Subject: Robot arm for shared benches

Hello,

We equip assembly and inspection benches where people work beside the machine without a fence. We want a six-axis collaborative robot arm of our own, 3,000 a year. A small share will go out on a table stand with a light-section scanner (our line laser and USB camera, 0.6 kg together) to inspect parts in bins.

The arm must carry 5 kg, tool included, with the load's centre up to 100 mm in front of the tool face, and reach 850 mm. Each joint should turn a full turn each way and run at 180°/s. The arm should return to a taught point within ±0.1 mm. One fitter has to lift it, so the arm alone may weigh 22 kg at most.

If power is cut, the arm must hold its load in any pose, and a fitter must be able to free a joint by hand. ISO 10218-1 and ISO/TS 15066 apply. Our halls are dusty and get wiped down: IP54 for the arm. A worn joint must be changed on site with hand tools.

These interfaces are fixed. The foot takes four M8 bolts and two 8 mm dowels on a 132 mm circle. The tool face follows ISO 9409-1-50-4-M6, with an eight-pin M8 socket beside it (0, 12 or 24 V, 600 mA). Our control box supplies 48 V from up to 6 m away; plan for a typical draw of 200 W.

The stand is bolted from under the table by four M10 on a 52 mm circle. Bins 600 mm tall must pass under its fixed parts in front of the upright, and the arm must fit on the left or the right.

The arm, without control box, should cost us no more than €7,000 to make.

Regards

## Design

## What each joint has to hold

Stretched out, the load's centre lies 1.02 m from the shoulder axis: 425 + 392 mm of arm, plus 205 mm from wrist 1 (95 mm across and 182 mm forward). It pulls with 5 × 9.81 × 1.02 = 50 Nm. The arm's own links, from estimated masses, add (3.7×0.43 + 1.0×0.21 + 2.3×0.71 + 1.2×0.82 + 1.4×0.91) × 9.81 = 56 Nm. That makes 106 Nm at the shoulder; the arm also lies to one side of the base's axis, which makes it 108 Nm there.

| Joint | Holds | Continuous torque | Peak |
|---|---|---|---|
| Base (axis level), shoulder | about 108 Nm | 0.12 Nm/A × 12 A × 101 × 0.83 = 120 Nm | 150 Nm |
| Elbow | about 47 Nm | 120 Nm | 150 Nm |
| Wrist 1, the worst wrist | about 11 Nm | 14 Nm, the gear's limit | 28 Nm |

## Six joints from two modules

| Choice | Alternative | Why it loses |
|---|---|---|
| Two module sizes, three of each | One size throughout | Large wrists add 2.5 kg each, 62 Nm at the shoulder: 168 Nm against 120, and an arm of about 26 kg |
| The same | A third size for the elbow | Lighter, but a third set of tools, gears and spares against the €7,000 |
| Strain wave gear | Planetary gear | One arcminute of backlash is 0.27 mm at 912 mm |
| Contact sensed from motor current | Torque sensor in each joint | Six sensors against the cost aim; the price is coarser sensing |
| Arm on a cross tube, first axis level | Foot on the table | The foot takes the bin's place, and the arm must climb over a 600 mm wall |

Each module is a barrel with a side port. Its output screws to a neighbour: another module's port, the foot, the elbow adapter or the tool flange. The forearm steps back 121 mm at the elbow, so all three wrist modules can be the same.

## Inside a module

The strain wave unit brings its own crossed roller bearing. Its flexspline is held and its circular spline turns, which gives 101:1, so 180°/s needs 3,030 rpm. A frameless motor sits behind it on a hollow shaft. The rear bearing is clamped in a carrier; the front one floats on a wave washer, so heat doesn't load them. Brake, encoders and drive board follow under the cap.

Screws between modules can't be put in from the joint's side: only 5 mm is open between flange and housing. They are therefore started in the neighbour, the flange's keyholes pass over their heads, and a twist of 8° (large) or 10° (small) locks it. Ten M4 at 3 Nm clamp with about 3.75 kN each; at a friction of 0.15 they hold 10 × 3,750 × 0.15 × 0.051 = 287 Nm, against 150 from the motor and 183 when the brake slips. A PTFE ring and a rubber band close the gap.

## Stopping without power

A spring lifts a pin between the lobes of a steel star on the motor shaft; a solenoid holds it clear while there is power. The star slips between oiled washers, which spares the gear from the stop. In the large joint the slip torque is 535 N × 0.10 × 2 faces × 14 mm = 1.5 Nm, or 1.5 × 101 / 0.83 = 183 Nm when the joint is back-driven through the gear: above the 108 Nm load and below the gear's 204 Nm peak. The small one slips at 0.26 × 101 / 0.83 = 32 Nm. With the cap off, a finger on the plunger's tail frees the joint.

## Wires through turning joints

Slip rings would cost six more bought units, and two turns of total travel don't need them. Power and bus wires run from board to board through a cable tube on each axis. A grommet at one end and a tie at the other (in the foot, the cable's gland) keep the twist from the plugs. Over 125 mm a full turn is 2,880° per metre, close to the estimated 2,990 that the wires bear.

The supply cable has two 0.75 mm² cores per pole: 12 m × 0.0175 / 1.5 mm² = 0.14 Ω, or 0.8 V at 6 A. The scanner's two cables run outside, held on every link, with a free loop at each joint.

## Tubes, stand and scanner

The upper tube is 86 mm across with a 3 mm wall. At its bonding seat, 150 Nm gives 150,000 / 14,500 mm³ = 10 MPa, so stiffness and wire room set its size. Each of its bonded sleeves is 24 mm long; the same torque shears the bond at 0.6 MPa.

The stand is a T: an 80 mm post, a stub and a 90 mm cross tube with a flange at each end. The first axis lies 790 mm above the table. The post ends in a 160 mm square plate.

The scanner's plate has 4.5 mm slots for aiming. The camera looks at the light sheet at 51°.

## Pieces at 3,000 arms a year

| Pieces | Material | Process and what it asks |
|---|---|---|
| Housings, elbow adapter | Aluminium A356 | Gravity die cast round sand cores, which form the hollows; seats milled |
| Caps | PC-ABS V0 | Moulded; walls of about 2 mm, drafted screw recesses |
| Output and forearm flanges | Aluminium 7075-T6 | Turned, milled; a strong alloy for the screw heads on keyholes, though the pressure under them is still to be worked out |
| Foot, carriers, upper flanges, tool flange | Aluminium 6061-T6 | Turned, milled; coaxial seats |
| Arm tubes | Aluminium 6061-T6 | Extruded stock, turned at the seats |
| Motor shafts, brake pins | 42CrMo4 | Turned, hardened |
| Brake stars, clamp rings | C45, DC01 | Stamped flat; stars then hardened and tempered to a yield of 1,250 MPa, as a catch at full speed stresses them to up to 1,100 |
| Brake springs | Spring steel | Stamped, hardened, preset |
| Stand | Stainless 304 | Sawn tube and laser-cut plate, welded; no moulds or dies for a small share |
| Scanner plate; covers | Aluminium 5052; ABS | Laser-cut and bent; moulded |

Castings serve the cost aim: 9,000 housings of each size pay for the dies, and milling them from solid would turn most of the block to chips. Gears, motors, bearings, shaft seals, solenoids and the encoders' discs, magnet rings and sensors are bought.

## Building and opening it

Stator and washer go into the housing. The shaft, with rotor, bearings, carrier and brake, drops in as one cartridge. Gear and output flange follow from below, then encoders and board. Modules are joined from the foot outward, threading and plugging in the wires; then the caps go on. To change a joint, open the caps, unplug the wires, pull off the band, push back its ring, take out the locating screw, loosen the others with an open spanner and twist the joint free. The upper tube's screws are exposed.

## Check against the brief

| Target | Verdict |
|---|---|
| 5 kg at 100 mm | Torque met by calculation: 108 of 120 Nm, about 11 of 14 Nm. Heat isn't shown: the stretched load takes 108 / (101 × 0.83 × 0.12) = 10.7 A of the rated 12 A, so the closed joint's temperature at that current must be worked out and tested before release |
| 850 mm reach | Met: 912 mm to the tool's axis |
| Full turn each way | Missed until each joint's turns are counted. Joint by joint the travel is there by calculation, but the inner wires have only about 4% in hand on twist, so their life is to be tested. No hard stops: the controller must keep the folded wrist off the base and the stretched arm off the table and the stand. The absolute encoders cover one turn, so they can't tell which turn a joint is in after a power cut, and the next move could tear the wires. Each drive board needs a battery-backed turn counter that also runs while a joint is freed by hand. Which sensor can count on so little current, how long the battery lasts and where it fits under the small cap are still to be worked out |
| 180°/s | Geared for it; to be tested under load. Near people it isn't reached: the limit of 0.25 m/s leaves the shoulder of the stretched arm 0.25 / 1.02 = 0.245 rad/s, or 14°/s |
| ±0.1 mm | To be tested. The stand is the weak spot: stretched forward, arm and load put 108 + 230 N × 0.215 m = 157 Nm on its post, which bends 0.5 mm at axis height, so changing loads and hard braking will show. Picking up 5 kg adds 49 N × 1.235 m = 61 Nm, or 0.2 mm there, and the post's tilt lowers the tool by 2 × 0.2 / 790 × 1,235 = 0.6 mm, so a point for another load must be taught with that load on. The ±0.1 mm is for returning with the same load: the scanner stays on, so between visits the load changes by 0.6 − 0.6 = 0 kg, and the post's bend doesn't change either |
| 22 kg | Met: 18.4 kg estimated |
| Holds without power | Met at standstill only if the buyer allows a small drop, which is still to be asked: a joint can sink by up to 0.9° (a quarter turn of the motor / 101) before a lobe meets the pin. If shoulder, elbow and wrist 1 all do, the stretched load drops 0.0156 × 1,830 mm = 29 mm. If the supply fails at speed, the pin may lag by an estimated 0.2 s, or 36° at 180°/s; meanwhile the drive must brake on the motor's own energy, over a distance still to be tested. The motor's 1.8 Nm peak could drive through the brake, so the drive must cut off first |
| Freed by hand | Met, cap off; a sling must hold the arm first, or it drops |
| ISO 10218-1, ISO/TS 15066 | To be tested, contact force above all. With shoulder, elbow and wrist 1 all turning at 180°/s, the load moves at up to 3.14 × (1.02 + 0.60 + 0.21) = 5.7 m/s, so near people the controller must hold arm and load to a safety-rated limit of 0.25 m/s, which those tests must confirm or change; work there slows |
| IP54 | To be tested; the scanner's covers are open |
| Foot, tool face, socket, table bolts | Met in size: four M8 and two 8 mm dowels on 132 mm; four M6 on 50 mm round a 63 mm spigot; eight-pin M8; four M10 on 52 mm. The socket's 0, 12 and 24 V at 600 mA are to be tested |
| 48 V, 200 W | 48 V met; draw to be tested |
| 600 mm bins | Met: 715 mm under the flanges |
| Left or right | Met in layout. One set of threads for the cables' saddles would suit one side only, so post and cross tube have a mirrored set too. The second flange is welded on a quarter turn round, or its dowel holes would turn the foot's cable gland away from those saddles. On that side the base's mid-travel also lies a quarter turn round, so the scanner's loop there winds 40° further one way: 40 / 360 × 2π × 80 mm = 56 mm, and it is tied in 60 mm longer |
| Joint changed on site | Met in layout; time to be tested. The base's plugs are fitted after threading, so changing the base may mean refitting them |
| €7,000 | Not costed; shared modules, castings and current sensing serve it, but prices for all pieces and the assembly time must be added up before release |

Two more points stay open. Jobs that make whole turns all day will wear the scanner's cables early, so a life test must set when to change them. Its covers screw to fixed threads, so a large change of aim needs new holes, and their moulds pay only if enough scanners sell: the buyer must tell us how many, and how far the aim will change.

The model that follows doesn't have the turn counters yet, nor a safety-rated watch on the speed limit. No arm can be released before the counters, that watch, the braking and heat tests, the costing, the buyer's answer on the drop and the contact tests that settle the speed limit.

design.py (build123d, millimetres) builds the pieces and their assembly, and ends with product, the parts list, where each made piece names the folder of its shop programs. Part 1 of 4:

FILE: design.py
"""Six-axis collaborative arm, 5 kg and 850 mm, on a T-stand, carrying a light-section scanner."""
import math
from functools import cache
from types import SimpleNamespace

from build123d import *


# Axes
SHOULDER_HEIGHT, UPPER_ARM, FOREARM, WRIST_SIDE, TOOL_REACH = 89.2, 425, 392.25, 109.15, 82.3
POSE = {"base": -12, "shoulder": -169, "elbow": -110, "wrist 1": -83, "wrist 2": -103, "wrist 3": 90}
TRAVEL, JOINT_SPEED = 360, 180
RATIO, EFFICIENCY = 101, 0.83  # a 100:1 gear whose flexspline is held and whose circular spline turns

# Fasteners: pitch, clearance hole, and the socket head's diameter and key
PITCH = {2: 0.4, 2.5: 0.45, 3: 0.5, 4: 0.7, 6: 1, 8: 1.25, 10: 1.5}
CLEAR = {2.5: 2.9, 3: 3.4, 4: 4.5, 6: 6.6, 8: 8.5}
SOCKET_HEAD = {2.5: (4.5, 2), 3: (5.5, 2.5), 4: (7, 3), 6: (10, 5), 8: (13, 6)}
HEX_HEAD = {3: (5.5, 2), 4: (7, 2.8)}
PILOT_PLAY, GLUE_GAP, BEARING_PRESS = 0.03, 0.05, 0.005  # a side, taken off or put on the shaft
CENTRING_PLAY, CENTRING_GAP, GUIDE_PRESS, RUNNING_PLAY = 0.005, 0.02, 0.02, 0.04  # a side; the first two are the fit and the bond that centre gear, motor and encoder
CARRIER_PLAY = 0.01  # a side: the middle of a g6 spigot in the stator's seat, which is fine-bored to H6
COAXIAL = 0.018  # the zone, across, for the seats of the motor's bearings, which centre the wave generator
CAM_PLAY = 0.07  # a side, off the shaft's flats; medium-strength retaining compound fills it, so the cam has no backlash and can still be pulled
DOWEL_PRESS, DOWEL_PLAY = 0.03, 0.02  # on the diameter; the pins are bought, so the reamers are under and over size
# Every metal thread that is closed for good gets medium thread locker; the caps' screws are held by their nylon washers.

# Joint modules. The origin is where the side port's axis (+x) meets the joint's; the cap is at +z, the output at -z.
LARGE = SimpleNamespace(
    name="Large", r=58, out=69.2, port=66.65, top=68, rim_z=42, slant=16.5, sweep=60, flange_rim=4,
    post_r=49.5, post_angles=(45, 135, 225, 315), cap_seat=60, cap_ribs=(),
    # Cap sections: x and z at the back, x and z on the port's side, half the width
    cap_rows=((-57.2, 40, 57.2, 62.6, 57.2), (-56.2, 53, 56, 64.3, 56.1), (-54.5, 62, 54.2, 65.8, 54.4), (-51.5, 66.4, 51.5, 67, 51.5), (-46, 68, 46, 68, 46)),
    screw=4, bolt_r=51, bolt_pitch=30, locator_back=4, locator_sink=3, locator_seat=6,
    wall=4, port_r=46, spigot=6.5, spigot_wall=3, hub_r=42.5, hub=7, keyhole=8.6, twist=8, flange_screw=12, slide_ring=(55.3, 56.3),
    gear_size=25, gear_r=55, ring=12, roller_from=22.5, gear_end=41, brim=3.3, teeth_r=32, gear_screws=12, gear_screw=25,
    ring_bolt_r=38.5, ring_screws=16, ring_screw=25, brim_oring=90, ring_oring=67, cord=1.5,
    shaft_r=12.5, shaft_bore=19, flats=22.4, cam_flats=22.5, tube_r=9, seal=(32, 4), land_r=11, end_seal=(28, 4),
    bearing=("6805", 37, 7, 28.8), clamp_screw=8, clip=(1.2, 22.9), clip_lug=4.4, clip_room=34,
    stator_r=42.5, stator=34, rotor_r=24, deck=22, carrier_bolt_r=48.5, carrier_screw=14, flat_x=44, lead_r=35, lead_angle=-25, lead_pitch=2.1, notch=(31.5, 45, 14),
    star_r=28, lobe_root=7.5, disc_spring=(0.8, 0.75), spring_set=0.34, wave_washer=(4, 0.4), bush_rise=8, grommet_bore=2.5,
    board_r=53.4, sockets={"J1": (-46, -1), "J2": (17.5, -3), "J3": (12, -20), "J4": (-24, 9), "J5": (33, 7)},
    torque_constant=0.12, amps=12, peak_amps=15, gear_torque=(140, 204, 369), peak=150, lead_wire="AWG16 PTFE", lead_length=46)
SMALL = SimpleNamespace(
    name="Small", r=37.5, out=51.3, port=43.35, top=55, rim_z=24.8, slant=22, sweep=43, flange_rim=3,
    post_r=29, post_angles=(60, 180, 300), cap_seat=49.6, cap_ribs=(155, 180, 205),
    cap_rows=((-36.7, 25, 36.8, 45, 36.9), (-35.8, 38.5, 35.6, 48.3, 36.1), (-34.4, 48.5, 33.6, 51.3, 34.6), (-31.4, 53.2, 30.4, 53.6, 31.5), (-26, 55, 25, 55, 26)),
    screw=3, bolt_r=32, bolt_pitch=36, locator_back=2.7, locator_sink=0.3, locator_seat=3.5,
    wall=3.5, port_r=28, spigot=4.3, spigot_wall=2.5, hub_r=25.5, hub=6, keyhole=6.8, twist=10, flange_screw=8, slide_ring=(35.4, 36.2),
    gear_size=14, gear_r=35, ring=6, roller_from=15.5, gear_end=30.5, brim=2.4, teeth_r=17.5, gear_screws=8, gear_screw=20,
    ring_bolt_r=22, ring_screws=8, ring_screw=16, brim_oring=55, ring_oring=36.5, cord=1,
    shaft_r=8.5, shaft_bore=13, flats=14.6, cam_flats=15.4, tube_r=6, seal=(23, 3), land_r=7.5, end_seal=(21, 3),
    bearing=("6803", 26, 5, 19.9), clamp_screw=6, clip=(1, 15.2), clip_lug=3.7, clip_room=24.6,
    stator_r=25, stator=20, rotor_r=14, deck=12, carrier_bolt_r=29, carrier_screw=12, flat_x=26, lead_r=22, lead_angle=-40, lead_pitch=1.3, notch=(19.7, 30, 9),
    star_r=19, lobe_root=5, disc_spring=(0.5, 0.55), spring_set=0.2, wave_washer=(3, 0.3), bush_rise=6, grommet_bore=1.7,
    board_r=33, sockets={"J1": (-18.5, -1), "J2": (15, -4), "J3": (14, -14.5), "J4": (-18.5, 7.5), "J5": (15, 5.5)},
    torque_constant=0.075, amps=2.5, peak_amps=5, gear_torque=(14, 36, 70), peak=28, lead_wire="AWG22 PTFE", lead_length=60)
SEAL_GAP = 5
BAND_SQUEEZE, BAND_STRETCH, RING_FOOT, RING_HEIGHT, RING_RECESS, RING_PLAY = 0.5, 0.01, 0.6, 6.2, 5.7, 0.1
CAP_WALL, CAP_LIP, CAP_LIP_HEIGHT, CAP_SKIRT, CAP_RECESS, CAP_FLARE = 2, 1.6, 3, 0.8, 6.6, 18
GASKET, GASKET_SQUEEZED, GASKET_WIDTH, SEALING_WASHER = 2, 1.3, 3, 0.5
CAST_STOCK, CORE_PRINT, WEB = 1.2, 20, 5
CARRIER, CARRIER_SPIGOT, CARRIER_LIP, CARRIER_ANGLES, PRELOAD_GAP, PRELOAD_SET = 6.5, 1.9, 1.5, (80, 150, 210, 280), 1, 0.6
CLAMP_RING, CLAMP_NIP, CLAMP_ANGLES, CLAMP_SEAT = 2, 0.1, (60, 180, 300), (5, 2.5)
FLANGE_RECESS, REGISTER, REGISTER_WALL, SHAFT_END_GAP, SEAL_LEAD = 1, 2.5, 1.5, 0.5, (0.35, 0.8)
TUBE_BOSS, TUBE_BOSS_WALL, TUBE_SEAT, TUBE_WALL, TUBE_STEP = -2.5, 2.5, -1, 1, 0.3
BUSH_DROP, BUSH_LIP, GROMMET_RIM = 1.2, 1, 1.2
NOTCH_CORNER, LINER, LINER_EAR, STATOR_PIN, STATOR_PIN_PRESS, STATOR_PIN_Z, STATOR_KEY = 3, 1, 1.2, (2.5, 6), 0.02, 5.5, 0.8
PIN_ANGLE, LOBES, LOBE_TIP, LOBE_FILLET, STAR, WASHER, NUT, NUT_PITCH, NUT_HOLE = 120, 4, 2, 5, 1.2, 0.5, 2, 0.5, 1.6
PIN_D, PIN_BODY, PIN_STEM, PIN_LENGTH, PIN_BORE, PIN_POCKET, PIN_STROKE, PIN_HOLE_DEPTH = 7, 5.8, 2.5, 15, 4, 4.7, 2.5, 5
GUIDE_D, GUIDE_ROOF, GUIDE_HOLE, GUIDE_SLOT = 10, 1.2, 3.6, 1.1
PIN_SPRING, PIN_SPRING_WIRE, PIN_SPRING_COILS, PIN_SPRING_FREE, SPRING_RECESS, BALL = 3.6, 0.25, 13, 11, 0.8, 3
SOLENOID_D, SOLENOID_HEIGHT, SOLENOID_POLE, PLUNGER_D, PLUNGER_ROD, PLUNGER_PROUD, COIL_OHMS = 13, 13, 2.5, 6, 2, 0.5, 144
BOARD, LOWER_POST, UPPER_POST, POST_THREAD, HUB, DISC, DISC_GAP, LINE_PITCH = 1.6, 16, 11, 6, 3.2, 0.8, 2.2, 0.1074
MAGNET_RING, RING_HUB, RING_SCREW_ANGLES = 1, 3, (160, 250)
RING_READER, RING_READER_ANGLES, RING_GAP, DISC_READER, DISC_READER_ANGLE = (4, 4, 1.2), (160, 340), 0.4, (4, 5.1, 3.2), 235
LOCATOR_NOTCH = 3.1
PEG_HOLE, PEG_AHEAD = 3, 5.82  # of a Molex Micro-Fit 3.0 header

for j in (LARGE, SMALL):
    j.rated = min(int(j.torque_constant * j.amps * RATIO * EFFICIENCY), j.gear_torque[0])
    j.end = -j.out + j.flange_rim + SEAL_GAP
    j.shoulder = -j.out + j.gear_end
    j.flange_angles = [a for a in range(0, 360, j.bolt_pitch) if a % 180]
    j.flange_thread = j.flange_screw - j.flange_rim + 2 * PITCH[j.screw]
    j.gear_thread = j.gear_screw - j.gear_end + j.roller_from + 2 * PITCH[j.screw]
    j.carrier_thread = j.carrier_screw - CARRIER + 2 * PITCH[j.screw]
    j.bearing_r, j.bearing_width, j.lip_r = j.bearing[1] / 2, j.bearing[2], j.seal[0] / 2 - 1
    j.front_seat = j.shoulder + j.seal[1] + 1.3
    j.front_bearing, j.hub_top = j.front_seat + PRELOAD_GAP, j.front_seat + j.bearing_width
    j.stator_z = j.deck - 2.5 - j.stator
    j.rotor_z, j.rotor = j.stator_z + 3, j.stator - 6
    j.carrier_top, j.carrier_r = j.deck + CARRIER, j.r - j.wall - 1
    j.rear_bearing = j.carrier_top - CARRIER_LIP - j.bearing_width
    j.abutment_r, j.clamp_bolt_r, j.clamp_r = j.bearing_r - 1.3, j.bearing_r + 3.3, j.bearing_r + 5.6
    j.neck_r, j.rotor_seat_r = j.shaft_r - 0.5, j.shaft_r + 1.25
    j.cam_z = -j.out + j.hub + 5
    j.star_z = j.carrier_top + 1.3
    j.clip_z, j.nut_z = j.cam_z - j.clip[0], j.star_z + STAR + WASHER + sum(j.disc_spring) - j.spring_set
    j.board_z = j.carrier_top + LOWER_POST
    j.board_top, j.board_flat = j.board_z + BOARD, j.flat_x - 3
    j.seal_floor, j.land_top = j.hub - j.end_seal[1], j.cam_z - 2.9
    j.shaft_end, j.shaft_top = j.seal_floor + SHAFT_END_GAP - j.out, j.board_z - DISC_READER[2] - DISC_GAP - DISC
    j.hub_seat_r, j.key_z, j.thread_z = j.neck_r - 0.5, j.star_z - 2 * WASHER, j.star_z + STAR + WASHER
    j.journal_r, j.bush_r, j.bush_top = j.tube_r - TUBE_STEP, j.tube_r + 0.6, j.board_top + j.bush_rise
    j.magnet_r, j.magnet_z = j.tube_r + 4.5, j.board_z - RING_READER[2] - RING_GAP - MAGNET_RING
    j.ring_reader_r, j.disc_reader_r = j.magnet_r - 0.5, j.magnet_r + 4
    j.magnet_bore, j.lines = 2 * j.tube_r + 2, round(2 * math.pi * j.disc_reader_r / LINE_PITCH)
    j.pin_r, j.pin_z = j.star_r + 1.7, j.carrier_top - PIN_HOLE_DEPTH
    j.post_top = j.board_top + UPPER_POST

# Foot: 149 across, four M8 and two 8 mm dowels on a circle of 132
FOOT_R, FOOT_PLATE, FOOT_BOLT_R, FOOT_BOLT_ANGLES, FOOT_DOWEL_ANGLES, FOOT_SPOT = 74.5, 7, 66, (0, 90, 180, 270), (135, 315), 15.6
FOOT_WASHER = (8.4, 15, 1.6)  # ISO 7092
FOOT_HEIGHT, FOOT_CLOCK, FOOT_FLARE = SHOULDER_HEIGHT - LARGE.out, 45, 55
FOOT_FLOOR, FOOT_LEDGE, FOOT_WELL_R, FOOT_DOWEL_DEPTH = 2.5, 10, 33, 5.5
EARTH_R, EARTH_ANGLE, EARTH_THREAD, EARTH_WASHER, EARTH_LUG = 38, 135, 6, 0.5, 0.8
GLAND_ANGLE, GLAND_Z, GLAND_SEAT, GLAND_NOTCH, CABLE_SLOT = 225, 9, 56, 26, 14
# Tubes
UPPER_R, UPPER_BORE, FORE_R, FORE_BORE, UPPER_NECK, FORE_SCREW_Z = 43, 40, 37.5, 34.5, 4.5, 16
SLEEVE, SLEEVE_WALL, SEAT_CUT, FORE_COLLAR = 24, 3.5, 0.25, (35.3, RING_RECESS)
UPPER_POST_R = 39.5
UPPER_TUBE = UPPER_ARM - 2 * (LARGE.port + LARGE.flange_rim + UPPER_NECK)
ELBOW_SIDE = LARGE.out + LARGE.port + SMALL.out + SMALL.port - WRIST_SIDE
ADAPTER_FACE, ADAPTER_NECK = ELBOW_SIDE - LARGE.out, 63
FORE_START = SMALL.flange_rim + SEAL_GAP
FORE_TUBE = FOREARM - ADAPTER_NECK - SMALL.port - FORE_START
# Elbow adapter sections: x and z outside the bend, x and z inside it, half the width
ADAPTER_ROWS = ((-58, 43, 58, 43, 58), (-57.5, 33, 58.1, 42, 57.7), (-52, 7, 58.5, 40.6, 55), (-34, -19, 59.2, 39.5, 50), (-4, -35, 60.2, 38.7, 44.5),
                (28, -38.3, 61.3, 38.2, 40.2), (52, -38.1, 62.4, 38, 38.3), (ADAPTER_NECK, -38, ADAPTER_NECK, 38, 38))
ADAPTER_ROOM = ((-44.8, 38, 44.8, 38, 44.8), (-49, 26, 46, 34, 48), (-45, 6, 48, 32, 48), (-29, -16, 51, 31, 44), (-2, -29.5, 55, 30.4, 38.5),
                (30, -32, 59, 30.1, 33.5), (ADAPTER_NECK, -30, ADAPTER_NECK, 30, 30))
# Tool flange, ISO 9409-1-50-4-M6
TOOL_HEIGHT, TOOL_SPIGOT_R, TOOL_SPIGOT, TOOL_RECESS_R, TOOL_RECESS, TOOL_BOLT_R, TOOL_THREAD, TOOL_MOUTH = TOOL_REACH - SMALL.out, 31.5, 6.5, 15.75, 6.2, 25, 8.5, 0.3
TOOL_ROOM, TOOL_BOARD_R, TOOL_BOARD_FLAT, TOOL_POST_R, TOOL_POST_ANGLES, TOOL_POST_THREAD, TOOL_WASHER = 16.5, 26, 20, 21, (90, 270), 5, 0.5
TOOL_TIE_POST = (-14, 4)
TOOL_SOCKETS = {"J1": (-8, -12), "J4": (-9, 13), "J6": (11, -15)}
TOOL_PINS = {"AI2": "white", "AI3": "brown", "DI1": "green", "DI0": "yellow", "+24V": "grey", "DO1": "pink", "DO0": "blue", "GND": "red"}
SOCKET_Z, SOCKET_SEAT, SOCKET_POCKET, SOCKET_THREAD, SOCKET_COLLAR, SOCKET_NOSE = -10.5, 34, 15, 6, 2.5, 10
# Stand
AXIS_HEIGHT, CROSS_LENGTH, CROSS_R, STAND_WALL, STAND_FLANGE_R, STAND_PLATE, STAND_EDGE = 790, 486, 45, 3, 75, 10, 0.5
POST_R, POST_BACK, POST_TOP, TOP_PLATE, POST_HOLE_Z, POST_HOLE = 40, 215, 887, 160, 48, 20
STUB_R, STUB_VENT, VENT, CROSS_WALL, STAND_FLANGE, FOOT_DOWEL_SUNK = 37.5, 4, 40, 4, 9.5, 9
INSERT, INSERT_BOLT_R, INSERT_BEVEL = 20, 26, 2.5
# Scanner: x across the plate, y up from the tool face, z out of the plate
PLATE_WIDTH, PLATE_DROP, PLATE_RISE, PLATE, PLATE_FRONT, PLATE_CORNER = 244, 144, 4, 3, 32, 4
PLATE_BEND, TAB_WIDTH, TAB_BACK, TAB_CORNER = 4, 124, 34, 48
RELIEF = (4, 10)  # at each end of the bend
SLOT, SLOT_TOP, SLOT_PITCH, SLOT_ROWS = 4.5, -19, 24.5, (((9, 43), (76, 110)), ((40, 76),))
LOWEST_SLOTS = ((9, 43), (90, 110))  # the outer ones leave room for a cover's screw
SLOTS = [(side * (a + b) / 2, SLOT_TOP - row * SLOT_PITCH, b - a) for row, spans in enumerate((*SLOT_ROWS * 2, LOWEST_SLOTS)) for a, b in spans for side in (-1, 1)]
LASER = SimpleNamespace(at=(-15, -172), turn=30, length=165, width=72, screw_y=81, in_slots=((-57, 3), (-38, 4)), tail=111)
CAMERA = SimpleNamespace(at=(49, -145), turn=-21, length=181, width=63, screw_y=73, in_slots=((82, 2), (69, 3)), tail=122)
COVER_HEIGHT, COVER_NOSE, COVER_EDGE, COVER_WALL, COVER_SEAT, COVER_GROOVE = 68, 52, 8, 2.5, 3, 7
# The laser's hood: its back is crowned, level over HOOD_LEVEL from the nose, and falls in one arc to the tail
HOOD_HEIGHT, HOOD_LEVEL, HOOD_CROWN_R, HOOD_DRAFT, HOOD_NOSE_LEAN = 69, 63, 85, 3.5, 7
OPTIC_AXIS, OPTIC_BODY, OPTIC_BARREL_R, OPTIC_FRONT, LASER_BARREL_END, LASER_LEAD_X = 27, 40, 15, 40, 3, 14
LENS_R, LENS, LENS_RINGS = 25, 32, (10, 22)
# The laser's bracket: x of its tip, its two shoulders and its heel, y of its lower edge, its width at tip and root
BRACKET_X, BRACKET_Y, BRACKET_TIP, BRACKET_ROOT, BRACKET, BRACKET_SCREWS_X = (-22, -3, 12, 20), -13, 8.5, 16, 3, (-13, 10)
LASER_TONGUE, LASER_WINDOW, LEAD_ARCH = 6, 4, (4.5, 9)
CAMERA_SOCKET_Y, PLUG_HOLE = 112, 20
STRAP_WIDTH, STRAP, STRAP_TAB, UPPER_STRAP_AT, FORE_STRAP_AT, LASER_CABLE, USB_CABLE = 25, 2, 30, 250, 290, 5.5, 4.5
TIE_WIDTH, TIE, POST_TIE_Z, BASE_CABLE, DRESS = 4.8, 1.3, 270, 6.5, LASER_CABLE + USB_CABLE
# Free length of the scanner's cables across each joint, for its whole travel; the base's sags under the cross tube, the elbow's hangs free, and the others lie behind arm and plate
LOOPS = {"base": 510, "shoulder": 790, "elbow": 925, "wrist 1": 680, "wrist 2": 540, "wrist 3": 740}
STUB_TIE_Y, POST_LOOPS, STUB_LOOPS = 125, {BASE_CABLE: 85, DRESS: 115}, {BASE_CABLE: 30, DRESS: 270}
POST_MOUNT_Z, CROSS_MOUNT_BACK, CROSS_LOOPS, FLANGE_TIE_BACK = {BASE_CABLE: 620, DRESS: 640}, 115, {BASE_CABLE: 235, DRESS: 205}, 18
MOUNT, MOUNT_FOOT, MOUNT_SCREW, MOUNT_PLACE = (9, 10, 5), 2, 8.5, (100, -104)
BONDED_PAD_R, BONDED_PAD, FLANGE_LOOP = 8, 1.2, 90

ON_BASE = (Align.CENTER, Align.CENTER, Align.MIN)
HANGING = (Align.CENTER, Align.CENTER, Align.MAX)


def frame(origin, x, z):
    return Location(Plane(origin, x, z))


def spin(angle):
    return Rot(0, 0, angle)


def up(z):
    return Pos(0, 0, z)


def circle_of(r, angles, z=0):
    return [spin(a) * Pos(r, 0, z) for a in angles]


def evenly(count):
    return [(k + 0.5) * 360 / count for k in range(count)]


def port_face(j):
    return frame((j.port, 0, 0), (0, 0, 1), (1, 0, 0))


def locator_face(j):
    return frame((j.r - j.locator_sink, 0, -j.locator_back), (0, 1, 0), (1, 0, 0))


def on_tube(r, angle, z):
    """On a tube's skin, with z outward and x along the tube."""
    return spin(angle) * frame((r, 0, z), (0, 0, 1), (1, 0, 0))


def rim_face(j):
    return up(j.rim_z) * Rot(0, -j.slant, 0)


FLIP = Rot(180, 0, 0)
FOOT_AT = frame((0, 0, AXIS_HEIGHT), (0, -1, 0), (1, 0, 0))
BASE_AT = FOOT_AT * up(SHOULDER_HEIGHT) * spin(POSE["base"])
SHOULDER_AT = BASE_AT * frame((LARGE.port + LARGE.out, 0, 0), (0, -1, 0), (1, 0, 0)) * spin(POSE["shoulder"])
ELBOW_AT = SHOULDER_AT * Pos(UPPER_ARM, 0, 0) * spin(180)
ADAPTER_AT = SHOULDER_AT * Pos(UPPER_ARM, 0, -ELBOW_SIDE) * spin(POSE["elbow"])
WRIST_1_AT = ADAPTER_AT * frame((FOREARM, 0, 0), (-1, 0, 0), (0, 0, -1))
WRIST_2_AT = WRIST_1_AT * up(-SMALL.out) * spin(-90 - POSE["wrist 1"]) * port_face(SMALL).inverse()
WRIST_3_AT = WRIST_2_AT * up(-SMALL.out) * spin(-POSE["wrist 2"]) * port_face(SMALL).inverse()
TOOL_AT = WRIST_3_AT * up(-SMALL.out) * spin(180 - POSE["wrist 3"])
PLATE_AT = TOOL_AT * frame((-PLATE_FRONT, 0, -TOOL_HEIGHT), (0, -1, 0), (-1, 0, 0))
TAB_DOWEL, *TAB_SCREWS = [PLATE_AT.inverse() * TOOL_AT * place for place in circle_of(TOOL_BOLT_R, [0, *evenly(4)], -TOOL_HEIGHT)]
POST_AT = Pos(-CROSS_LENGTH / 2, POST_BACK, 0)
POST_HOLE_AT = frame((0, -POST_R, POST_HOLE_Z), (1, 0, 0), (0, -1, 0))
LARGE.housings, SMALL.housings = [BASE_AT, SHOULDER_AT, ELBOW_AT], [WRIST_1_AT, WRIST_2_AT, WRIST_3_AT]
LARGE.outputs = [FOOT_AT * up(FOOT_HEIGHT) * spin(FOOT_CLOCK), BASE_AT * port_face(LARGE), ADAPTER_AT * up(ADAPTER_FACE) * spin(180)]
SMALL.outputs = [WRIST_2_AT * port_face(SMALL), WRIST_3_AT * port_face(SMALL), TOOL_AT * spin(180)]
UPPER_ENDS, FORE_END = [SHOULDER_AT * port_face(LARGE), ELBOW_AT * port_face(LARGE)], WRIST_1_AT * port_face(SMALL)
UPPER_STRAP = SHOULDER_AT * frame((UPPER_STRAP_AT, 0, 0), (0, 1, 0), (1, 0, 0))
FORE_STRAP = ADAPTER_AT * frame((FORE_STRAP_AT, 0, 0), (0, -1, -0.6), (1, 0, 0))
POST_TIE, STUB_TIE = POST_AT * up(POST_TIE_Z), frame((-CROSS_LENGTH / 2, STUB_TIE_Y, AXIS_HEIGHT), (1, 0, 0), (0, -1, 0))
GLAND_AT = FOOT_AT * spin(GLAND_ANGLE) * frame((GLAND_SEAT, 0, GLAND_Z), (0, 1, 0), (1, 0, 0))
SOCKET_FACE = frame((SOCKET_SEAT, 0, SOCKET_Z), (0, 1, 0), (1, 0, 0))
# A set screw through each bonded sleeve clocks it while the bond cures, so that axes 2, 3 and 4 are parallel
FORE_SCREW, ADAPTER_SCREW = on_tube(FORE_R, 180, FORE_SCREW_Z), on_tube(FORE_R, 0, FORE_START + FORE_TUBE - SLEEVE / 2)
UPPER_SCREW = on_tube(UPPER_R, 180, LARGE.flange_rim + UPPER_NECK + SLEEVE / 2)
UPPER_TIE_POST = Pos(UPPER_POST_R, 0) * FLIP
CROSS_TUBE_AT, FLANGE_TIE = FOOT_AT * up(STAND_FLANGE - CROSS_LENGTH), TOOL_AT * up(-FLANGE_TIE_BACK)
PLATE_MOUNT = Pos(*MOUNT_PLACE, -PLATE) * FLIP
POST_MOUNTS = {d: on_tube(POST_R, POST_LOOPS[d], z) for d, z in POST_MOUNT_Z.items()}
CROSS_MOUNTS = {d: on_tube(CROSS_R, angle, CROSS_LENGTH - STAND_FLANGE - CROSS_MOUNT_BACK) for d, angle in CROSS_LOOPS.items()}
# Mirrored places, which only get their threads: the saddles move there when the arm is on the second flange
POST_SPARES = [on_tube(POST_R, 180 - POST_LOOPS[d], z) for d, z in POST_MOUNT_Z.items()]
CROSS_SPARES = [on_tube(CROSS_R, angle, CROSS_MOUNT_BACK - STAND_FLANGE) * spin(180) for angle in CROSS_LOOPS.values()]
MOUNTS = [PLATE_AT * PLATE_MOUNT, *[POST_AT * place for place in POST_MOUNTS.values()], *[CROSS_TUBE_AT * place for place in CROSS_MOUNTS.values()]]
MOUNT_HOLE = Pos(MOUNT_SCREW, 0)
BONDED_MOUNTS = {"link 1": ("Large housing-1", BASE_AT * on_tube(LARGE.r, 205, -25)), "link 4": ("Small housing-2", WRIST_2_AT * on_tube(SMALL.r, 270, 12) * spin(25)),
                 "link 5": ("Small housing-3", WRIST_3_AT * on_tube(SMALL.r, 140, -3) * spin(52))}
TOOL_BOARD_AT = TOOL_AT * up(TOOL_WASHER - TOOL_ROOM)
for unit in (LASER, CAMERA):
    unit.place = Pos(*unit.at) * spin(unit.turn)
    unit.mounts = [unit.place.inverse() * Pos(x, SLOT_TOP - row * SLOT_PITCH) for x, row in unit.in_slots]
    unit.screws = [Pos(side * (unit.width - COVER_GROOVE) / 2, unit.screw_y) for side in (-1, 1)]
BRACKET_SEAT, BRACKET_SCREWS = up(OPTIC_AXIS + LASER_TONGUE / 2), [Pos(x, BRACKET_Y + BRACKET_TIP / 2) for x in BRACKET_SCREWS_X]
BRACKET_AT = PLATE_AT * LASER.place * BRACKET_SEAT


def half_section(*corners):
    """A sketch through corners (radius, z). A third number breaks the corner: a chamfer, or a radius if it is negative."""
    with BuildSketch(Plane.XZ) as sketch:
        with BuildLine():
            Polyline([c[:2] for c in corners], close=True)
        make_face()
        for r, z, size in (c for c in corners if len(c) == 3):
            corner = sketch.vertices().sort_by_distance((r, z))[0]
            if size > 0:
                chamfer(corner, size)
            else:
                fillet(corner, -size)
    return sketch.sketch


def tapped_hole(d, depth):
    """A blind thread downward from each current location, drilled three pitches deeper."""
    Cylinder(d / 2, depth, align=HANGING, mode=Mode.SUBTRACT)
    Cylinder((d - PITCH[d]) / 2, depth + 3 * PITCH[d], align=HANGING, mode=Mode.SUBTRACT)


def ring_section(inner, outer, z0, z1):
    return half_section((inner, z0), (outer, z0), (outer, z1), (inner, z1))


def flared_pocket(width, flare, reach):
    """Round behind a screw, and flaring out along x."""
    angle = math.radians(flare)
    x, y = -width / 2 * math.sin(angle), width / 2 * math.cos(angle)
    wide = y + (reach - x) * math.tan(angle)
    with BuildSketch() as pocket:
        with BuildLine():
            ThreePointArc((x, y), (-width / 2, 0), (x, -y))
            Polyline((x, -y), (reach, -wide), (reach, wide), (x, y))
        make_face()
    return pocket.sketch


def oval(x0, z0, x1, z1, half, inset=0):
    """An ellipse from (x0, z0) to (x1, z1), 2 x half wide along y."""
    along = Vector(x1 - x0, 0, z1 - z0)
    plane = Plane(((x0 + x1) / 2, 0, (z0 + z1) / 2), along, along.cross(Vector(0, 1, 0)))
    stretch = Matrix([[along.length / 2 - inset, 0, 0, 0], [0, half - inset, 0, 0], [0, 0, 1, 0], [0, 0, 0, 1]])
    return plane * Face(Wire.make_circle(1).transform_geometry(stretch))


# ---- Joint module: housing and cap

def tee(j, below, beyond):
    """The housing's skin: a barrel from z = below, swept into a side port that reaches x = beyond."""
    with BuildPart() as skin:
        with BuildSketch(Plane.XZ):
            with Locations((j.sweep / 2, 0)):
                Rectangle(j.sweep, 2 * j.sweep)
            with Locations((j.sweep, j.sweep), (j.sweep, -j.sweep)):
                Circle(j.sweep, mode=Mode.SUBTRACT)
        extrude(amount=j.r, both=True)
        for side in (-1, 1):
            with BuildSketch(Plane.XY.offset(side * j.sweep)):
                Circle(j.r)
                split(bisect_by=Plane.YZ)
            revolve(axis=Axis((j.sweep, 0, side * j.sweep), (0, -side, 0)), revolution_arc=90)
        with BuildSketch(Plane.XY.offset(-j.sweep)):
            Circle(j.r)
            split(bisect_by=Plane.YZ, keep=Keep.BOTTOM)
        extrude(amount=2 * j.sweep)
        extrude(skin.faces().sort_by(Axis.Z)[0], amount=-j.sweep - below)
        extrude(skin.faces().sort_by(Axis.Z)[-1], amount=j.top - j.sweep)
        extrude(skin.faces().filter_by(Axis.X).sort_by(Axis.X)[-1], amount=beyond - j.sweep)
    return skin.part


def housing_core(j):
    """The housing's hollow as cast, with its three prints: gear pocket, motor sleeve, the ring-shaped room round it, and the port."""
    s, inner, sleeve = CAST_STOCK, j.r - j.wall, j.stator_r + j.wall
    with BuildPart() as core:
        with Locations(port_face(j) * up(CORE_PRINT)):
            Cylinder(j.port_r - s, j.port + CORE_PRINT - 5, align=HANGING)
        revolve(half_section((0, -j.out), (j.r + 0.5, -j.out), (j.r + 0.5, j.stator_z + 3, -2), (inner - 1, j.stator_z + 3), (inner - 1, j.top), (0, j.top)), Axis.Z, mode=Mode.SUBTRACT)
        revolve(half_section(
            (0, j.end - CORE_PRINT), (j.gear_r - s, j.end - CORE_PRINT), (j.gear_r - s, j.shoulder - s, -2), (j.lip_r - s, j.shoulder - s),
            (j.lip_r - s, j.front_seat + s), (j.bearing_r - s, j.front_seat + s, -1.5), (j.bearing_r - s, j.hub_top), (j.bearing_r + j.wall, j.hub_top, -1),
            (j.bearing_r + j.wall, j.shoulder + WEB, -3), (j.stator_r - s, j.shoulder + WEB, -3), (j.stator_r - s, j.deck + s), (sleeve, j.deck + s),
            (sleeve, j.stator_z, -2.5), (inner, j.stator_z, -2.5), (inner, j.top + CORE_PRINT), (0, j.top + CORE_PRINT)), Axis.Z)
        with Locations(circle_of((inner + sleeve) / 2, CARRIER_ANGLES, j.deck + s)):
            Cylinder(1.5 * j.screw, j.deck - j.shoulder - WEB, align=HANGING, mode=Mode.SUBTRACT)
    return core.part


def cut_port(j, place):
    """The socket that a flange is screwed to: pilot bore with lead-in, tapped holes and the locating screw."""
    with Locations(place):
        Cylinder(j.port_r, j.spigot + 1, align=HANGING, mode=Mode.SUBTRACT)
        Cone(j.port_r, j.port_r + 0.5, 0.5, align=HANGING, mode=Mode.SUBTRACT)
        with Locations(circle_of(j.bolt_r, j.flange_angles)):
            tapped_hole(j.screw, j.flange_thread)
        with Locations(locator_face(j)):
            Cylinder(j.locator_seat / 2, j.locator_sink + 3, align=ON_BASE, mode=Mode.SUBTRACT)
            Cylinder(1.5, j.r - j.port_r - j.locator_sink + 1, align=HANGING, mode=Mode.SUBTRACT)


def stator_pin(j):
    """The inner end of the pin that clocks the stator; it is pressed in through the port, and z points outward."""
    return frame((j.stator_r - STATOR_KEY, 0, j.stator_z + STATOR_PIN_Z), (0, 1, 0), (1, 0, 0))


def make_housing(j):
    seal_r, seal_top, clear_r = j.seal[0] / 2, j.shoulder + j.seal[1], j.carrier_r + 0.5
    ring_r, ring_top = j.slide_ring[1] + RING_PLAY, j.end + RING_RECESS
    with BuildPart() as housing:
        add(tee(j, j.end, j.port))
        split(bisect_by=Plane(rim_face(j)), keep=Keep.BOTTOM)
        add(housing_core(j), mode=Mode.SUBTRACT)
        # Seats for slide ring, gear, shaft seal, front bearing, stator and carrier
        revolve(half_section(
            (0, j.end), (ring_r + 0.2, j.end), (ring_r, j.end + 0.2), (ring_r, ring_top), (j.gear_r + 0.5, ring_top), (j.gear_r, ring_top + 0.5),
            (j.gear_r, j.shoulder), (seal_r + 0.3, j.shoulder), (seal_r, j.shoulder + 0.3),
            (seal_r, seal_top), (j.lip_r, seal_top), (j.lip_r, j.front_seat), (j.bearing_r, j.front_seat), (j.bearing_r, j.hub_top - 0.4),
            (j.bearing_r + 1, j.hub_top + 0.6), (j.bearing_r + 1, j.stator_z), (j.stator_r, j.stator_z), (j.stator_r, j.deck - 0.4),
            (j.stator_r + 0.4, j.deck), (clear_r, j.deck), (clear_r, j.top), (0, j.top)), Axis.Z, mode=Mode.SUBTRACT)
        with Locations([place * FLIP for place in circle_of(j.bolt_r, evenly(j.gear_screws), j.shoulder)]):
            tapped_hole(j.screw, j.gear_thread)
        with Locations(circle_of(j.carrier_bolt_r, CARRIER_ANGLES, j.deck)):
            tapped_hole(j.screw, j.carrier_thread)
        with Locations(stator_pin(j)):
            Cylinder((STATOR_PIN[0] - STATOR_PIN_PRESS) / 2, j.wall + 2, align=ON_BASE, mode=Mode.SUBTRACT)
        cut_port(j, port_face(j))
    return housing.part


def cap_face(j):
    """The cap's seat for the gasket."""
    return up(GASKET_SQUEEZED / math.cos(math.radians(j.slant))) * rim_face(j)


def rim_row(j, r, lift):
    """The section of a barrel of radius r, lift above the cap's slanted face."""
    rise, z = r * math.tan(math.radians(j.slant)), cap_face(j).position.Z + lift
    return -r, z - rise, r, z + rise, r


def cap_outside(j):
    """The cap as the mould's cavity forms it: dome, lip, ribs, and screw recesses that open outward."""
    with BuildPart() as dome:
        loft([oval(*row) for row in (rim_row(j, j.r, 0.5), *j.cap_rows)])
        loft([oval(*rim_row(j, j.r + out, lift)) for out, lift in ((CAP_LIP, -CAP_SKIRT), (CAP_LIP - 0.06, CAP_LIP_HEIGHT - 1), (-CAP_LIP, CAP_LIP_HEIGHT + 1))], ruled=True)
        for angle in j.cap_ribs:
            with Locations(spin(angle) * Pos(j.r - 1.3, 0, rim_row(j, j.r, 2.2)[1]) * Rot(0, -3.2, 0)):
                Cone(2, 1.4, 29, align=ON_BASE)
        for place in circle_of(j.post_r, j.post_angles, j.cap_seat):
            loft([place * up(z) * flared_pocket(CAP_RECESS + wider, CAP_FLARE, 2 * CAP_RECESS) for z, wider in ((0, 0), (10, 1))], ruled=True, mode=Mode.SUBTRACT)
    return dome.part


def cap_inside(j):
    """The room under the cap and the gasket's rebate, less the lugs that stand on the posts."""
    rows = [(x0, z0 - drop * CAP_WALL, x1, z1 - (0.5 + drop / 2) * CAP_WALL, half) for (x0, z0, x1, z1, half), drop in zip(j.cap_rows, (0, 0.2, 0.5, 0.9, 1))]
    with BuildPart() as room:
        loft([oval(*row, CAP_WALL * share) for row, share in zip((rim_row(j, j.r, -1.5), *rows), (1, 1, 0.95, 0.85, 0.55, 0.2))])
        for place in circle_of(j.post_r, j.post_angles, j.post_top):
            loft([place * up(z) * flared_pocket(CAP_RECESS + wider, CAP_FLARE, 2 * CAP_RECESS) for z, wider in ((0, 3.5), (14, 4.9))], ruled=True, mode=Mode.SUBTRACT)
        loft([oval(*rim_row(j, j.r + out, lift)) for out, lift in ((0.9, -2), (0.1, 0))], ruled=True)
    return room.part


def cap_pin(j):
    return Solid.make_cone(CLEAR[3] / 2 + 0.1, CLEAR[3] / 2, j.cap_seat - j.post_top)


def make_cap(j):
    with BuildPart() as cap:
        add(cap_outside(j))
        add(cap_inside(j), mode=Mode.SUBTRACT)
        with Locations(circle_of(j.post_r, j.post_angles, j.post_top)):
            add(cap_pin(j), mode=Mode.SUBTRACT)
    return cap.part


def make_gasket(j):
    """Self-adhesive closed-cell foam, stuck into the cap's rebate on the bench; drawn as cut, before the rim squeezes it."""
    r, stretch = j.r - 0.1, 1 / math.cos(math.radians(j.slant))
    with BuildPart() as gasket:
        with BuildSketch():
            Ellipse(r * stretch, r)
            Ellipse((r - GASKET_WIDTH) * stretch, r - GASKET_WIDTH, mode=Mode.SUBTRACT)
        extrude(amount=GASKET)
    return gasket.part


# ---- Joint module: output side. A flange's origin is on its mating face, with the spigot below.

def spigot_corners(j):
    return [(j.port_r - j.spigot_wall, -j.spigot), (j.port_r - PILOT_PLAY, -j.spigot, 0.5), (j.port_r - PILOT_PLAY, 0), (j.r, 0, 0.3), (j.r, j.flange_rim, 0.3)]


def keyholes(j):
    """The heads of the flange screws pass the wide ends; a twist to the narrow ends clocks the flange."""
    with BuildSketch() as holes:
        for angle in j.flange_angles:
            SlotArc(Edge.make_circle(j.bolt_r, start_angle=angle, end_angle=angle + j.twist), CLEAR[j.screw])
        with Locations(circle_of(j.bolt_r, [angle + j.twist for angle in j.flange_angles])):
            Circle(j.keyhole / 2)
    return holes.sketch


def cut_locator_notch(j):
    with Locations((j.port_r - j.spigot_wall / 2, 0, 2 - j.locator_back)):
        Box(2 * j.spigot_wall, LOCATOR_NOTCH, j.spigot, align=HANGING, mode=Mode.SUBTRACT)


def make_output_flange(j):
    """Its register takes the circular spline's ground outside, and is bored in one chucking with the seats of end seal and cable tube."""
    register_r, rim_r, top = j.hub_r + CENTRING_PLAY, j.hub_r + REGISTER_WALL, j.hub + REGISTER
    seal_r, seat_r, mouth_r, boss_r = j.end_seal[0] / 2, j.journal_r + CENTRING_GAP, j.tube_r - TUBE_WALL, j.tube_r + TUBE_BOSS_WALL
    with BuildPart() as flange:
        revolve(half_section(
            *spigot_corners(j), (rim_r, j.flange_rim, -0.5), (rim_r, top, 0.3), (register_r, top, 0.4), (register_r, j.hub), (seal_r, j.hub, 0.3), (seal_r, j.seal_floor),
            (seat_r, j.seal_floor, 0.3), (seat_r, TUBE_SEAT), (mouth_r, TUBE_SEAT), (mouth_r, TUBE_BOSS, -1.2), (boss_r, TUBE_BOSS), (boss_r, FLANGE_RECESS),
            (j.port_r - j.spigot_wall, FLANGE_RECESS)), Axis.Z)
        with Locations(circle_of(j.ring_bolt_r, evenly(j.ring_screws), top)):
            Hole(CLEAR[j.screw] / 2)
        extrude(keyholes(j), amount=j.flange_rim, mode=Mode.SUBTRACT)
        cut_locator_notch(j)
    return flange.part


def tube_shoulders(j):
    return j.seal_floor + 0.5 - TUBE_SEAT, j.magnet_z - RING_HUB - 1 + j.out - TUBE_SEAT


def make_cable_tube(j):
    """Turns with the output: keeps the wires off the motor shaft and carries the output encoder's ring hub on its upper journal.
    One turned end is bonded into the flange in a centring jig, and the other runs in the tube bush."""
    length, bore, low, high = j.board_top + j.out - TUBE_SEAT, j.tube_r - TUBE_WALL, *tube_shoulders(j)
    with BuildPart() as tube:
        revolve(half_section((bore, 0, 0.2), (j.journal_r, 0, 0.3), (j.journal_r, low), (j.tube_r, low), (j.tube_r, high), (j.journal_r, high),
                             (j.journal_r, length, 0.3), (bore, length, 0.2)), Axis.Z)
    return tube.part


def make_tube_bush(j):
    """The cable tube's greased upper bearing. It is bonded into the board, and so centres the readers on the ring; its lip carries the grommet."""
    bore, seat, collar, bottom, lip = j.journal_r + RUNNING_PLAY, j.bush_r - GLUE_GAP, j.bush_r + 0.8, j.board_z - BUSH_DROP, j.bush_top - BUSH_LIP
    with BuildPart() as bush:
        revolve(half_section((bore, bottom, 0.3), (seat, bottom, 0.3), (seat, j.board_top), (collar, j.board_top), (collar, j.bush_top), (j.tube_r - TUBE_WALL, j.bush_top),
                             (j.tube_r - TUBE_WALL, lip), (bore, lip)), Axis.Z)
    return bush.part


def make_grommet(j):
    """Grips the wires on the joint's axis, clear of the turning tube, and keeps their twist from the plugs; its slit is left out"""
    bore, waist, rim, lip = j.grommet_bore / 2, j.tube_r - TUBE_WALL, j.journal_r - 0.1, j.bush_top - BUSH_LIP
    with BuildPart() as grommet:
        revolve(half_section((bore, lip - GROMMET_RIM, -0.5), (rim, lip - GROMMET_RIM, 0.6), (rim, lip), (waist, lip), (waist, j.bush_top), (j.bush_r, j.bush_top),
                             (j.bush_r, j.bush_top + GROMMET_RIM, -0.8), (bore, j.bush_top + GROMMET_RIM, -0.5)), Axis.Z)
    return grommet.part


def make_slide_ring(j):
    """A closed ring, centred in the housing's recess; the band presses its foot onto the flange. Without the band it slides back into the recess, and a spanner reaches the screws."""
    (bore, r), foot = j.slide_ring, j.r - 0.1
    with BuildPart() as ring:
        revolve(half_section((bore, 0), (foot, 0), (foot, RING_FOOT), (r, RING_FOOT), (r, RING_HEIGHT, 0.3), (bore, RING_HEIGHT)), Axis.Z)
    return ring.part


def make_band(j):
    """Stretched onto the slide ring, and squeezed a tenth between its foot and the housing; drawn as moulded, 45 Shore A."""
    with BuildPart() as band:
        revolve(ring_section(round(j.slide_ring[1] * (1 - BAND_STRETCH), 1), j.r - 0.1, 0, SEAL_GAP - RING_FOOT + BAND_SQUEEZE), Axis.Z)
    return band.part


# ---- Joint module: the bought strain wave unit, in the output flange's frame

def groove_corners(j, bore, z, way):
    r, half, deep = (bore + j.cord) / 2, 0.7 * j.cord, 0.8 * j.cord * way
    return [(r - half, z), (r - half, z + deep), (r + half, z + deep), (r + half, z)]


def race_corners(j, play):
    r, middle = j.hub_r + 1 + play, (j.roller_from + j.gear_end - j.brim) / 2
    return [(r, middle - 2.5), (r + 2.5, middle), (r, middle + 2.5)]


def make_flexspline(j):
    cup, back = j.teeth_r - 0.05, j.gear_end - j.brim
    with BuildPart() as spline:
        revolve(half_section(
            (cup - 0.6, j.hub + 2), (cup - 0.6, j.gear_end - 1), (j.hub_r + 1, j.gear_end - 1), (j.hub_r + 1, j.gear_end), *groove_corners(j, j.brim_oring, j.gear_end, -1),
            (j.gear_r - CENTRING_PLAY, j.gear_end, 0.4), (j.gear_r - CENTRING_PLAY, back), (j.hub_r + 1, back), (j.hub_r + 1, j.gear_end - 1.6), (cup, j.gear_end - 1.6), (cup, j.hub + 2)), Axis.Z)
        with Locations(circle_of(j.bolt_r, evenly(j.gear_screws), j.gear_end)):
            Hole(CLEAR[j.screw] / 2)
    return spline.part


def make_outer_race(j):
    back, r = j.gear_end - j.brim, j.hub_r + 1.05
    with BuildPart() as race:
        revolve(half_section((r, j.roller_from), *race_corners(j, 0.05), (r, back), (j.gear_r - CENTRING_PLAY, back), (j.gear_r - CENTRING_PLAY, j.roller_from, 0.3)), Axis.Z)
        with Locations(circle_of(j.bolt_r, evenly(j.gear_screws), back)):
            Hole(CLEAR[j.screw] / 2)
    return race.part


def ring_thread(j):
    return FLANGE_RECESS + j.ring_screw - j.hub - j.ring + 2


def make_inner_race(j):
    front, back = j.hub + j.ring, j.gear_end - j.brim - 0.5
    with BuildPart() as race:
        revolve(half_section((j.teeth_r + 1, front), (j.hub_r + 1, front, 0.3), *race_corners(j, 0), (j.hub_r + 1, back), (j.teeth_r + 1, back)), Axis.Z)
        with Locations([place * FLIP for place in circle_of(j.ring_bolt_r, evenly(j.ring_screws), front)]):
            tapped_hole(j.screw, ring_thread(j))
    return race.part


def make_circular_spline(j):
    with BuildPart() as spline:
        revolve(half_section((j.teeth_r, j.hub, 0.3), *groove_corners(j, j.ring_oring, j.hub, 1), (j.hub_r, j.hub, 0.4), (j.hub_r, j.hub + j.ring), (j.teeth_r, j.hub + j.ring)), Axis.Z)
        with Locations(circle_of(j.ring_bolt_r, evenly(j.ring_screws), j.hub + j.ring)):
            Hole(CLEAR[j.screw] / 2)
    return spline.part


def keyed_bore(j, flats, play):
    """A bore for the motor shaft, with two flats."""
    with BuildSketch() as bore:
        Circle(j.neck_r + play)
        Rectangle(flats, 2 * j.shaft_r, mode=Mode.INTERSECT)
    return bore.sketch


def make_wave_generator(j):
    """The cam with its thin ball bearing; two flats in its hub take the shaft's torque, and its recess has room for the opened circlip (DIN 471, d4)."""
    r, hub, room = j.teeth_r - 0.7, j.neck_r + 3.5, j.clip_room / 2
    with BuildPart() as cam:
        revolve(half_section((0, 0), (room, 0), (room, -3), (r - 3, -3), (r - 3, -2), (r - 1, -2), (r - 1, -3), (r, -3), (r, j.ring - 3), (hub, j.ring - 3), (hub, j.ring), (0, j.ring)), Axis.Z)
        extrude(keyed_bore(j, j.cam_flats, CENTRING_PLAY), amount=j.ring, mode=Mode.SUBTRACT)
    return cam.part

# ---- Joint module: motor, brake, encoders, board

def make_stator(j):
    """Lamination stack with potted end turns. Its keyway takes the housing's pin, which puts the leads under the carrier's notch."""
    bore = j.rotor_r + 0.5
    with BuildPart() as stator:
        revolve(half_section((bore + 1, 0), (j.stator_r - GLUE_GAP, 0, 0.3), (j.stator_r - GLUE_GAP, j.stator - 3), (j.stator_r - 1.5, j.stator - 3), (j.stator_r - 1.5, j.stator, -1),
                             (bore + 1, j.stator, -1), (bore + 1, j.stator - 3), (bore, j.stator - 3), (bore, 3), (bore + 1, 3)), Axis.Z)
        with Locations((j.stator_r, 0, 0)):
            Box(2 * (STATOR_KEY + 0.3), STATOR_PIN[0] + 0.1, j.stator, align=ON_BASE, mode=Mode.SUBTRACT)
    return stator.part


def make_rotor(j):
    with BuildPart() as rotor:
        revolve(half_section((j.rotor_seat_r + GLUE_GAP, 0), (j.rotor_r, 0, 0.3), (j.rotor_r, j.rotor, 0.3), (j.rotor_seat_r + GLUE_GAP, j.rotor, 0.3)), Axis.Z)
    return rotor.part


def seal_land(j):
    """The shaft's end, on which the end seal runs: round, and thinner than the flats and the circlip's groove."""
    return [(j.land_r - SEAL_LEAD[0], j.shaft_end), (j.land_r, j.shaft_end + SEAL_LEAD[1]), (j.land_r, j.land_top - 0.6), (j.neck_r, j.land_top)]


def make_motor_shaft(j):
    seat, collar = j.shaft_r + BEARING_PRESS, j.rotor_z + j.rotor
    front, rear = j.front_bearing + j.bearing_width, j.rear_bearing + j.bearing_width
    with BuildPart() as shaft:
        revolve(half_section(
            (j.shaft_bore / 2, j.shaft_end), *seal_land(j), (j.neck_r, j.shoulder - 2.5), (seat, j.shoulder - 1), (seat, front), (j.rotor_seat_r, front, 0.3),
            (j.rotor_seat_r, collar), (j.rotor_seat_r + 1, collar), (j.rotor_seat_r + 1, collar + 1.5), (j.rotor_seat_r, collar + 1.5), (j.rotor_seat_r, j.rear_bearing),
            (seat, j.rear_bearing), (seat, rear - 0.8), (j.neck_r, rear - 0.1), (j.neck_r, j.shaft_top - HUB), (j.hub_seat_r, j.shaft_top - HUB),
            (j.hub_seat_r, j.shaft_top, 0.3), (j.shaft_bore / 2, j.shaft_top)), Axis.Z)
        revolve(ring_section(j.clip[1] / 2, j.shaft_r, j.clip_z, j.cam_z + 0.1), Axis.Z, mode=Mode.SUBTRACT)  # DIN 471
        with Locations(circle_of(j.flats / 2 + 1, (0, 180), j.key_z)):
            Box(2, 2 * j.shaft_r, j.shaft_top, align=ON_BASE, mode=Mode.SUBTRACT)  # for the friction washers and the hub's set screw
        with Locations(circle_of(j.cam_flats / 2 - CAM_PLAY + 1, (0, 180), j.cam_z + j.ring)):
            Box(2, 2 * j.shaft_r, 2 * j.ring, align=HANGING, mode=Mode.SUBTRACT)
    return shaft.part


def tie_post(j):
    """A standoff under the board's straight edge: it props the board, and the wires from the port are tied to it."""
    return Pos(j.board_flat, 0, j.carrier_top)


def lead_notch(j, inset=0):
    """Open outward along x, so that the motor's leads lie in it with their plug on."""
    start, _, width = j.notch
    with BuildSketch() as notch:
        with Locations((start + inset, 0)):
            RectangleRounded(j.r, width - 2 * inset, NOTCH_CORNER - inset, align=(Align.MIN, Align.CENTER))
    return notch.sketch


def make_carrier(j):
    """Holds the motor shaft's fixed bearing, between its lip and the clamp ring."""
    bottom, pocket, pilot, nip = j.deck - CARRIER_SPIGOT, j.carrier_top - CARRIER_LIP, j.stator_r - CARRIER_PLAY, j.rear_bearing + CLAMP_NIP
    recess = [(j.clamp_r + 0.3, nip), (j.clamp_r + 0.3, bottom)] if j is SMALL else []
    with BuildPart() as carrier:
        revolve(half_section((j.bearing_r, nip, 0.4), *recess, (pilot, bottom, 0.3), (pilot, j.deck), (j.carrier_r, j.deck, 0.3), (j.carrier_r, j.carrier_top, 0.3),
                             (j.abutment_r, j.carrier_top), (j.abutment_r, pocket), (j.bearing_r, pocket)), Axis.Z)
        split(bisect_by=Plane.YZ.offset(j.flat_x), keep=Keep.BOTTOM)  # wires from the port pass this flat
        with Locations(circle_of(j.carrier_bolt_r, CARRIER_ANGLES, j.carrier_top)):
            Hole(CLEAR[j.screw] / 2)
        with Locations(circle_of(j.clamp_bolt_r, CLAMP_ANGLES, j.carrier_top)):
            CounterBoreHole(CLEAR[2.5] / 2, CLAMP_SEAT[0] / 2, CLAMP_SEAT[1])
        with Locations(*circle_of(j.post_r, j.post_angles, j.carrier_top), tie_post(j)):
            Hole(1.5)
        with BuildSketch(Plane.XY.offset(bottom)):
            SlotCenterPoint((j.stator_r, 0), (j.board_flat, 0), 2 * NOTCH_CORNER)
        extrude(amount=CARRIER_SPIGOT, mode=Mode.SUBTRACT)  # the tie post's thread runs out clear of the spigot
        extrude(spin(j.lead_angle) * up(bottom) * lead_notch(j), amount=CARRIER + CARRIER_SPIGOT, mode=Mode.SUBTRACT)
        with Locations(circle_of(j.pin_r, [PIN_ANGLE], j.carrier_top)):
            CounterBoreHole(PIN_BORE / 2, GUIDE_D / 2, PIN_HOLE_DEPTH, PIN_HOLE_DEPTH + SPRING_RECESS)
    return carrier.part


def make_clamp_ring(j):
    with BuildPart() as ring:
        add(make_washer(2 * j.abutment_r, 2 * j.clamp_r, CLAMP_RING))
        with Locations(circle_of(j.clamp_bolt_r, CLAMP_ANGLES)):
            Hole(1.25)  # M2.5
    return ring.part


def make_lead_bush(j):
    """Lines the carrier's notch over its whole depth. Its ears lie on the carrier, and its legs step up over the housing's sleeve."""
    _, end, width = j.notch
    from_x = (Align.MIN, Align.CENTER, Align.MIN)
    with BuildPart() as bush:
        extrude(up(LINER) * lead_notch(j), amount=-LINER - CARRIER - CARRIER_SPIGOT)
        with Locations((j.lead_r + 1, 0, 0)):
            Box(j.r / 2, width + 2 * LINER_EAR, LINER, align=from_x)
        extrude(lead_notch(j, LINER), amount=2 * CARRIER, both=True, mode=Mode.SUBTRACT)
        with Locations((j.stator_r - 1, 0, -2 * CARRIER)):
            Box(j.r, 2 * width, CARRIER + 0.3, align=from_x, mode=Mode.SUBTRACT)
        split(bisect_by=Plane.YZ.offset(end), keep=Keep.BOTTOM)
    return bush.part


def make_brake_star(j):
    """Its lobes taper, so that they bend evenly. Caught at full motor speed, its own 0.08 J (small: 0.02) stress it to 1100 MPa (850), against a yield of 1250."""
    ring_r = j.neck_r + 4
    wide = j.lobe_root + (j.lobe_root - LOBE_TIP) * (ring_r - j.neck_r) / (j.star_r - ring_r)
    with BuildPart() as star:
        with BuildSketch() as outline:
            Circle(ring_r)
            with PolarLocations(0, LOBES, PIN_ANGLE + 180 / LOBES):
                Polygon((j.neck_r, -wide / 2), (j.star_r, -LOBE_TIP / 2), (j.star_r, LOBE_TIP / 2), (j.neck_r, wide / 2), align=None)
            fillet(outline.vertices().filter_by(lambda v: abs(v.Y) > 0.1 and math.hypot(v.X, v.Y) < ring_r + 0.1), LOBE_FILLET)
            fillet(outline.vertices().filter_by(lambda v: math.hypot(v.X, v.Y) > j.star_r), 1.1)
            Circle(j.neck_r + 0.1, mode=Mode.SUBTRACT)
        extrude(amount=STAR)
    return star.part


def make_washer(bore, outside, thickness):
    with BuildPart() as washer:
        Cylinder(outside / 2, thickness, align=ON_BASE)
        Hole(bore / 2)
    return washer.part


def make_friction_washer(j):
    """Keyed to the shaft, so that only the star slips and no torque reaches the nut; fitted with a film of gear oil."""
    with BuildPart() as washer:
        Cylinder(j.neck_r + 4, WASHER, align=ON_BASE)
        extrude(keyed_bore(j, j.flats + 0.2, 0.1), amount=WASHER, mode=Mode.SUBTRACT)
    return washer.part


def make_brake_spacer(j):
    """Carries the brake on the fixed bearing's inner ring, which the disc spring thus holds against the shaft's shoulder."""
    bore, ring, r = j.neck_r + PILOT_PLAY, j.bearing[3] / 2 - 0.3, min(j.abutment_r - 0.5, j.neck_r + 4)
    bottom, top = j.rear_bearing + j.bearing_width, j.star_z - WASHER
    with BuildPart() as spacer:
        revolve(half_section((bore, bottom, 0.3), (ring, bottom), (ring, bottom + 0.5), (r, bottom + 0.5, 0.3), (r, top), (bore, top)), Axis.Z)
    return spacer.part


def nut_holes(j):
    return circle_of(j.neck_r + 2.1, (90, 270), NUT)


def make_brake_nut(j):
    """Turned down with a pin spanner until the star slips at 1.5 Nm (small: 0.26), within 10%, then held by thread locker."""
    with BuildPart() as nut:
        revolve(half_section((j.neck_r, 0), (j.neck_r + 4, 0), (j.neck_r + 4, NUT, 0.3), (j.neck_r, NUT)), Axis.Z)
        with Locations(nut_holes(j)):
            Hole(NUT_HOLE / 2)
    return nut.part


def make_preload_washer(j):
    """Presses the floating front bearing with 44 N (small: 20 N); drawn free."""
    waves, thickness = j.wave_washer
    swing = (PRELOAD_GAP + PRELOAD_SET - thickness) / 2
    rims = [Edge.make_spline([(spin(a) * Pos(r, 0, swing * (1 + math.cos(math.radians(waves * a))))).position for a in range(0, 360, 15)], periodic=True)
            for r in (j.bearing_r - 2.3, j.bearing_r - 0.4)]
    with BuildPart() as washer:
        add(Solid.extrude(Face.make_surface_from_curves(*rims), (0, 0, thickness)))
    return washer.part


def make_brake_spring(j):
    """A disc spring, drawn free. Under the nut it gives 535 N (small: 130), which is the slip torque at the oiled washers' friction of 0.10; three quarters
    flat it gives 730 N (195), enough for 0.075. Back-driven through the gear, the joint slips at 183 Nm (32): over the loaded arm's weight, and under the gear's
    peak of 204 (36). It is a holding brake, through which the motor's peak of 1.8 Nm (0.375) could drive; the cut-off takes that away as the pin rises."""
    inner, outer, (thickness, cone) = j.neck_r + 0.1, j.neck_r + 3.9, j.disc_spring
    with BuildPart() as spring:
        revolve(half_section((inner, cone + thickness), (inner, cone), (outer, 0), (outer, thickness)), Axis.Z)
    return spring.part


def make_circlip(j):
    r = j.clip[1] / 2
    with BuildPart() as clip:
        with BuildSketch():
            with Locations((-0.4, 0)):
                Circle(r + 2.2)
            with Locations([(r + j.clip_lug / 2 - 0.5, side * (j.clip_lug / 2 + 0.7)) for side in (1, -1)]):
                Circle(j.clip_lug / 2 + 0.2)
                Circle(0.85, mode=Mode.SUBTRACT)
            Circle(r, mode=Mode.SUBTRACT)
            with Locations((r, 0)):
                Rectangle(10, 1.6, mode=Mode.SUBTRACT)
        extrude(amount=j.clip[0])
    return clip.part


def make_brake_pin():
    """Its spring lifts the body between the star's lobes. The solenoid's plunger only bears on the stem's end, so it takes no side load."""
    r = PIN_D / 2 - 0.07
    with BuildPart() as pin:
        revolve(half_section((PIN_BORE / 2, 0, 0.4), (r, 0, 0.3), (r, PIN_BODY, 0.2), (PIN_STEM / 2, PIN_BODY, -0.5), (PIN_STEM / 2, PIN_LENGTH, 0.3), (0, PIN_LENGTH),
                             (0, PIN_POCKET), (PIN_BORE / 2, PIN_POCKET)), Axis.Z)
    return pin.part
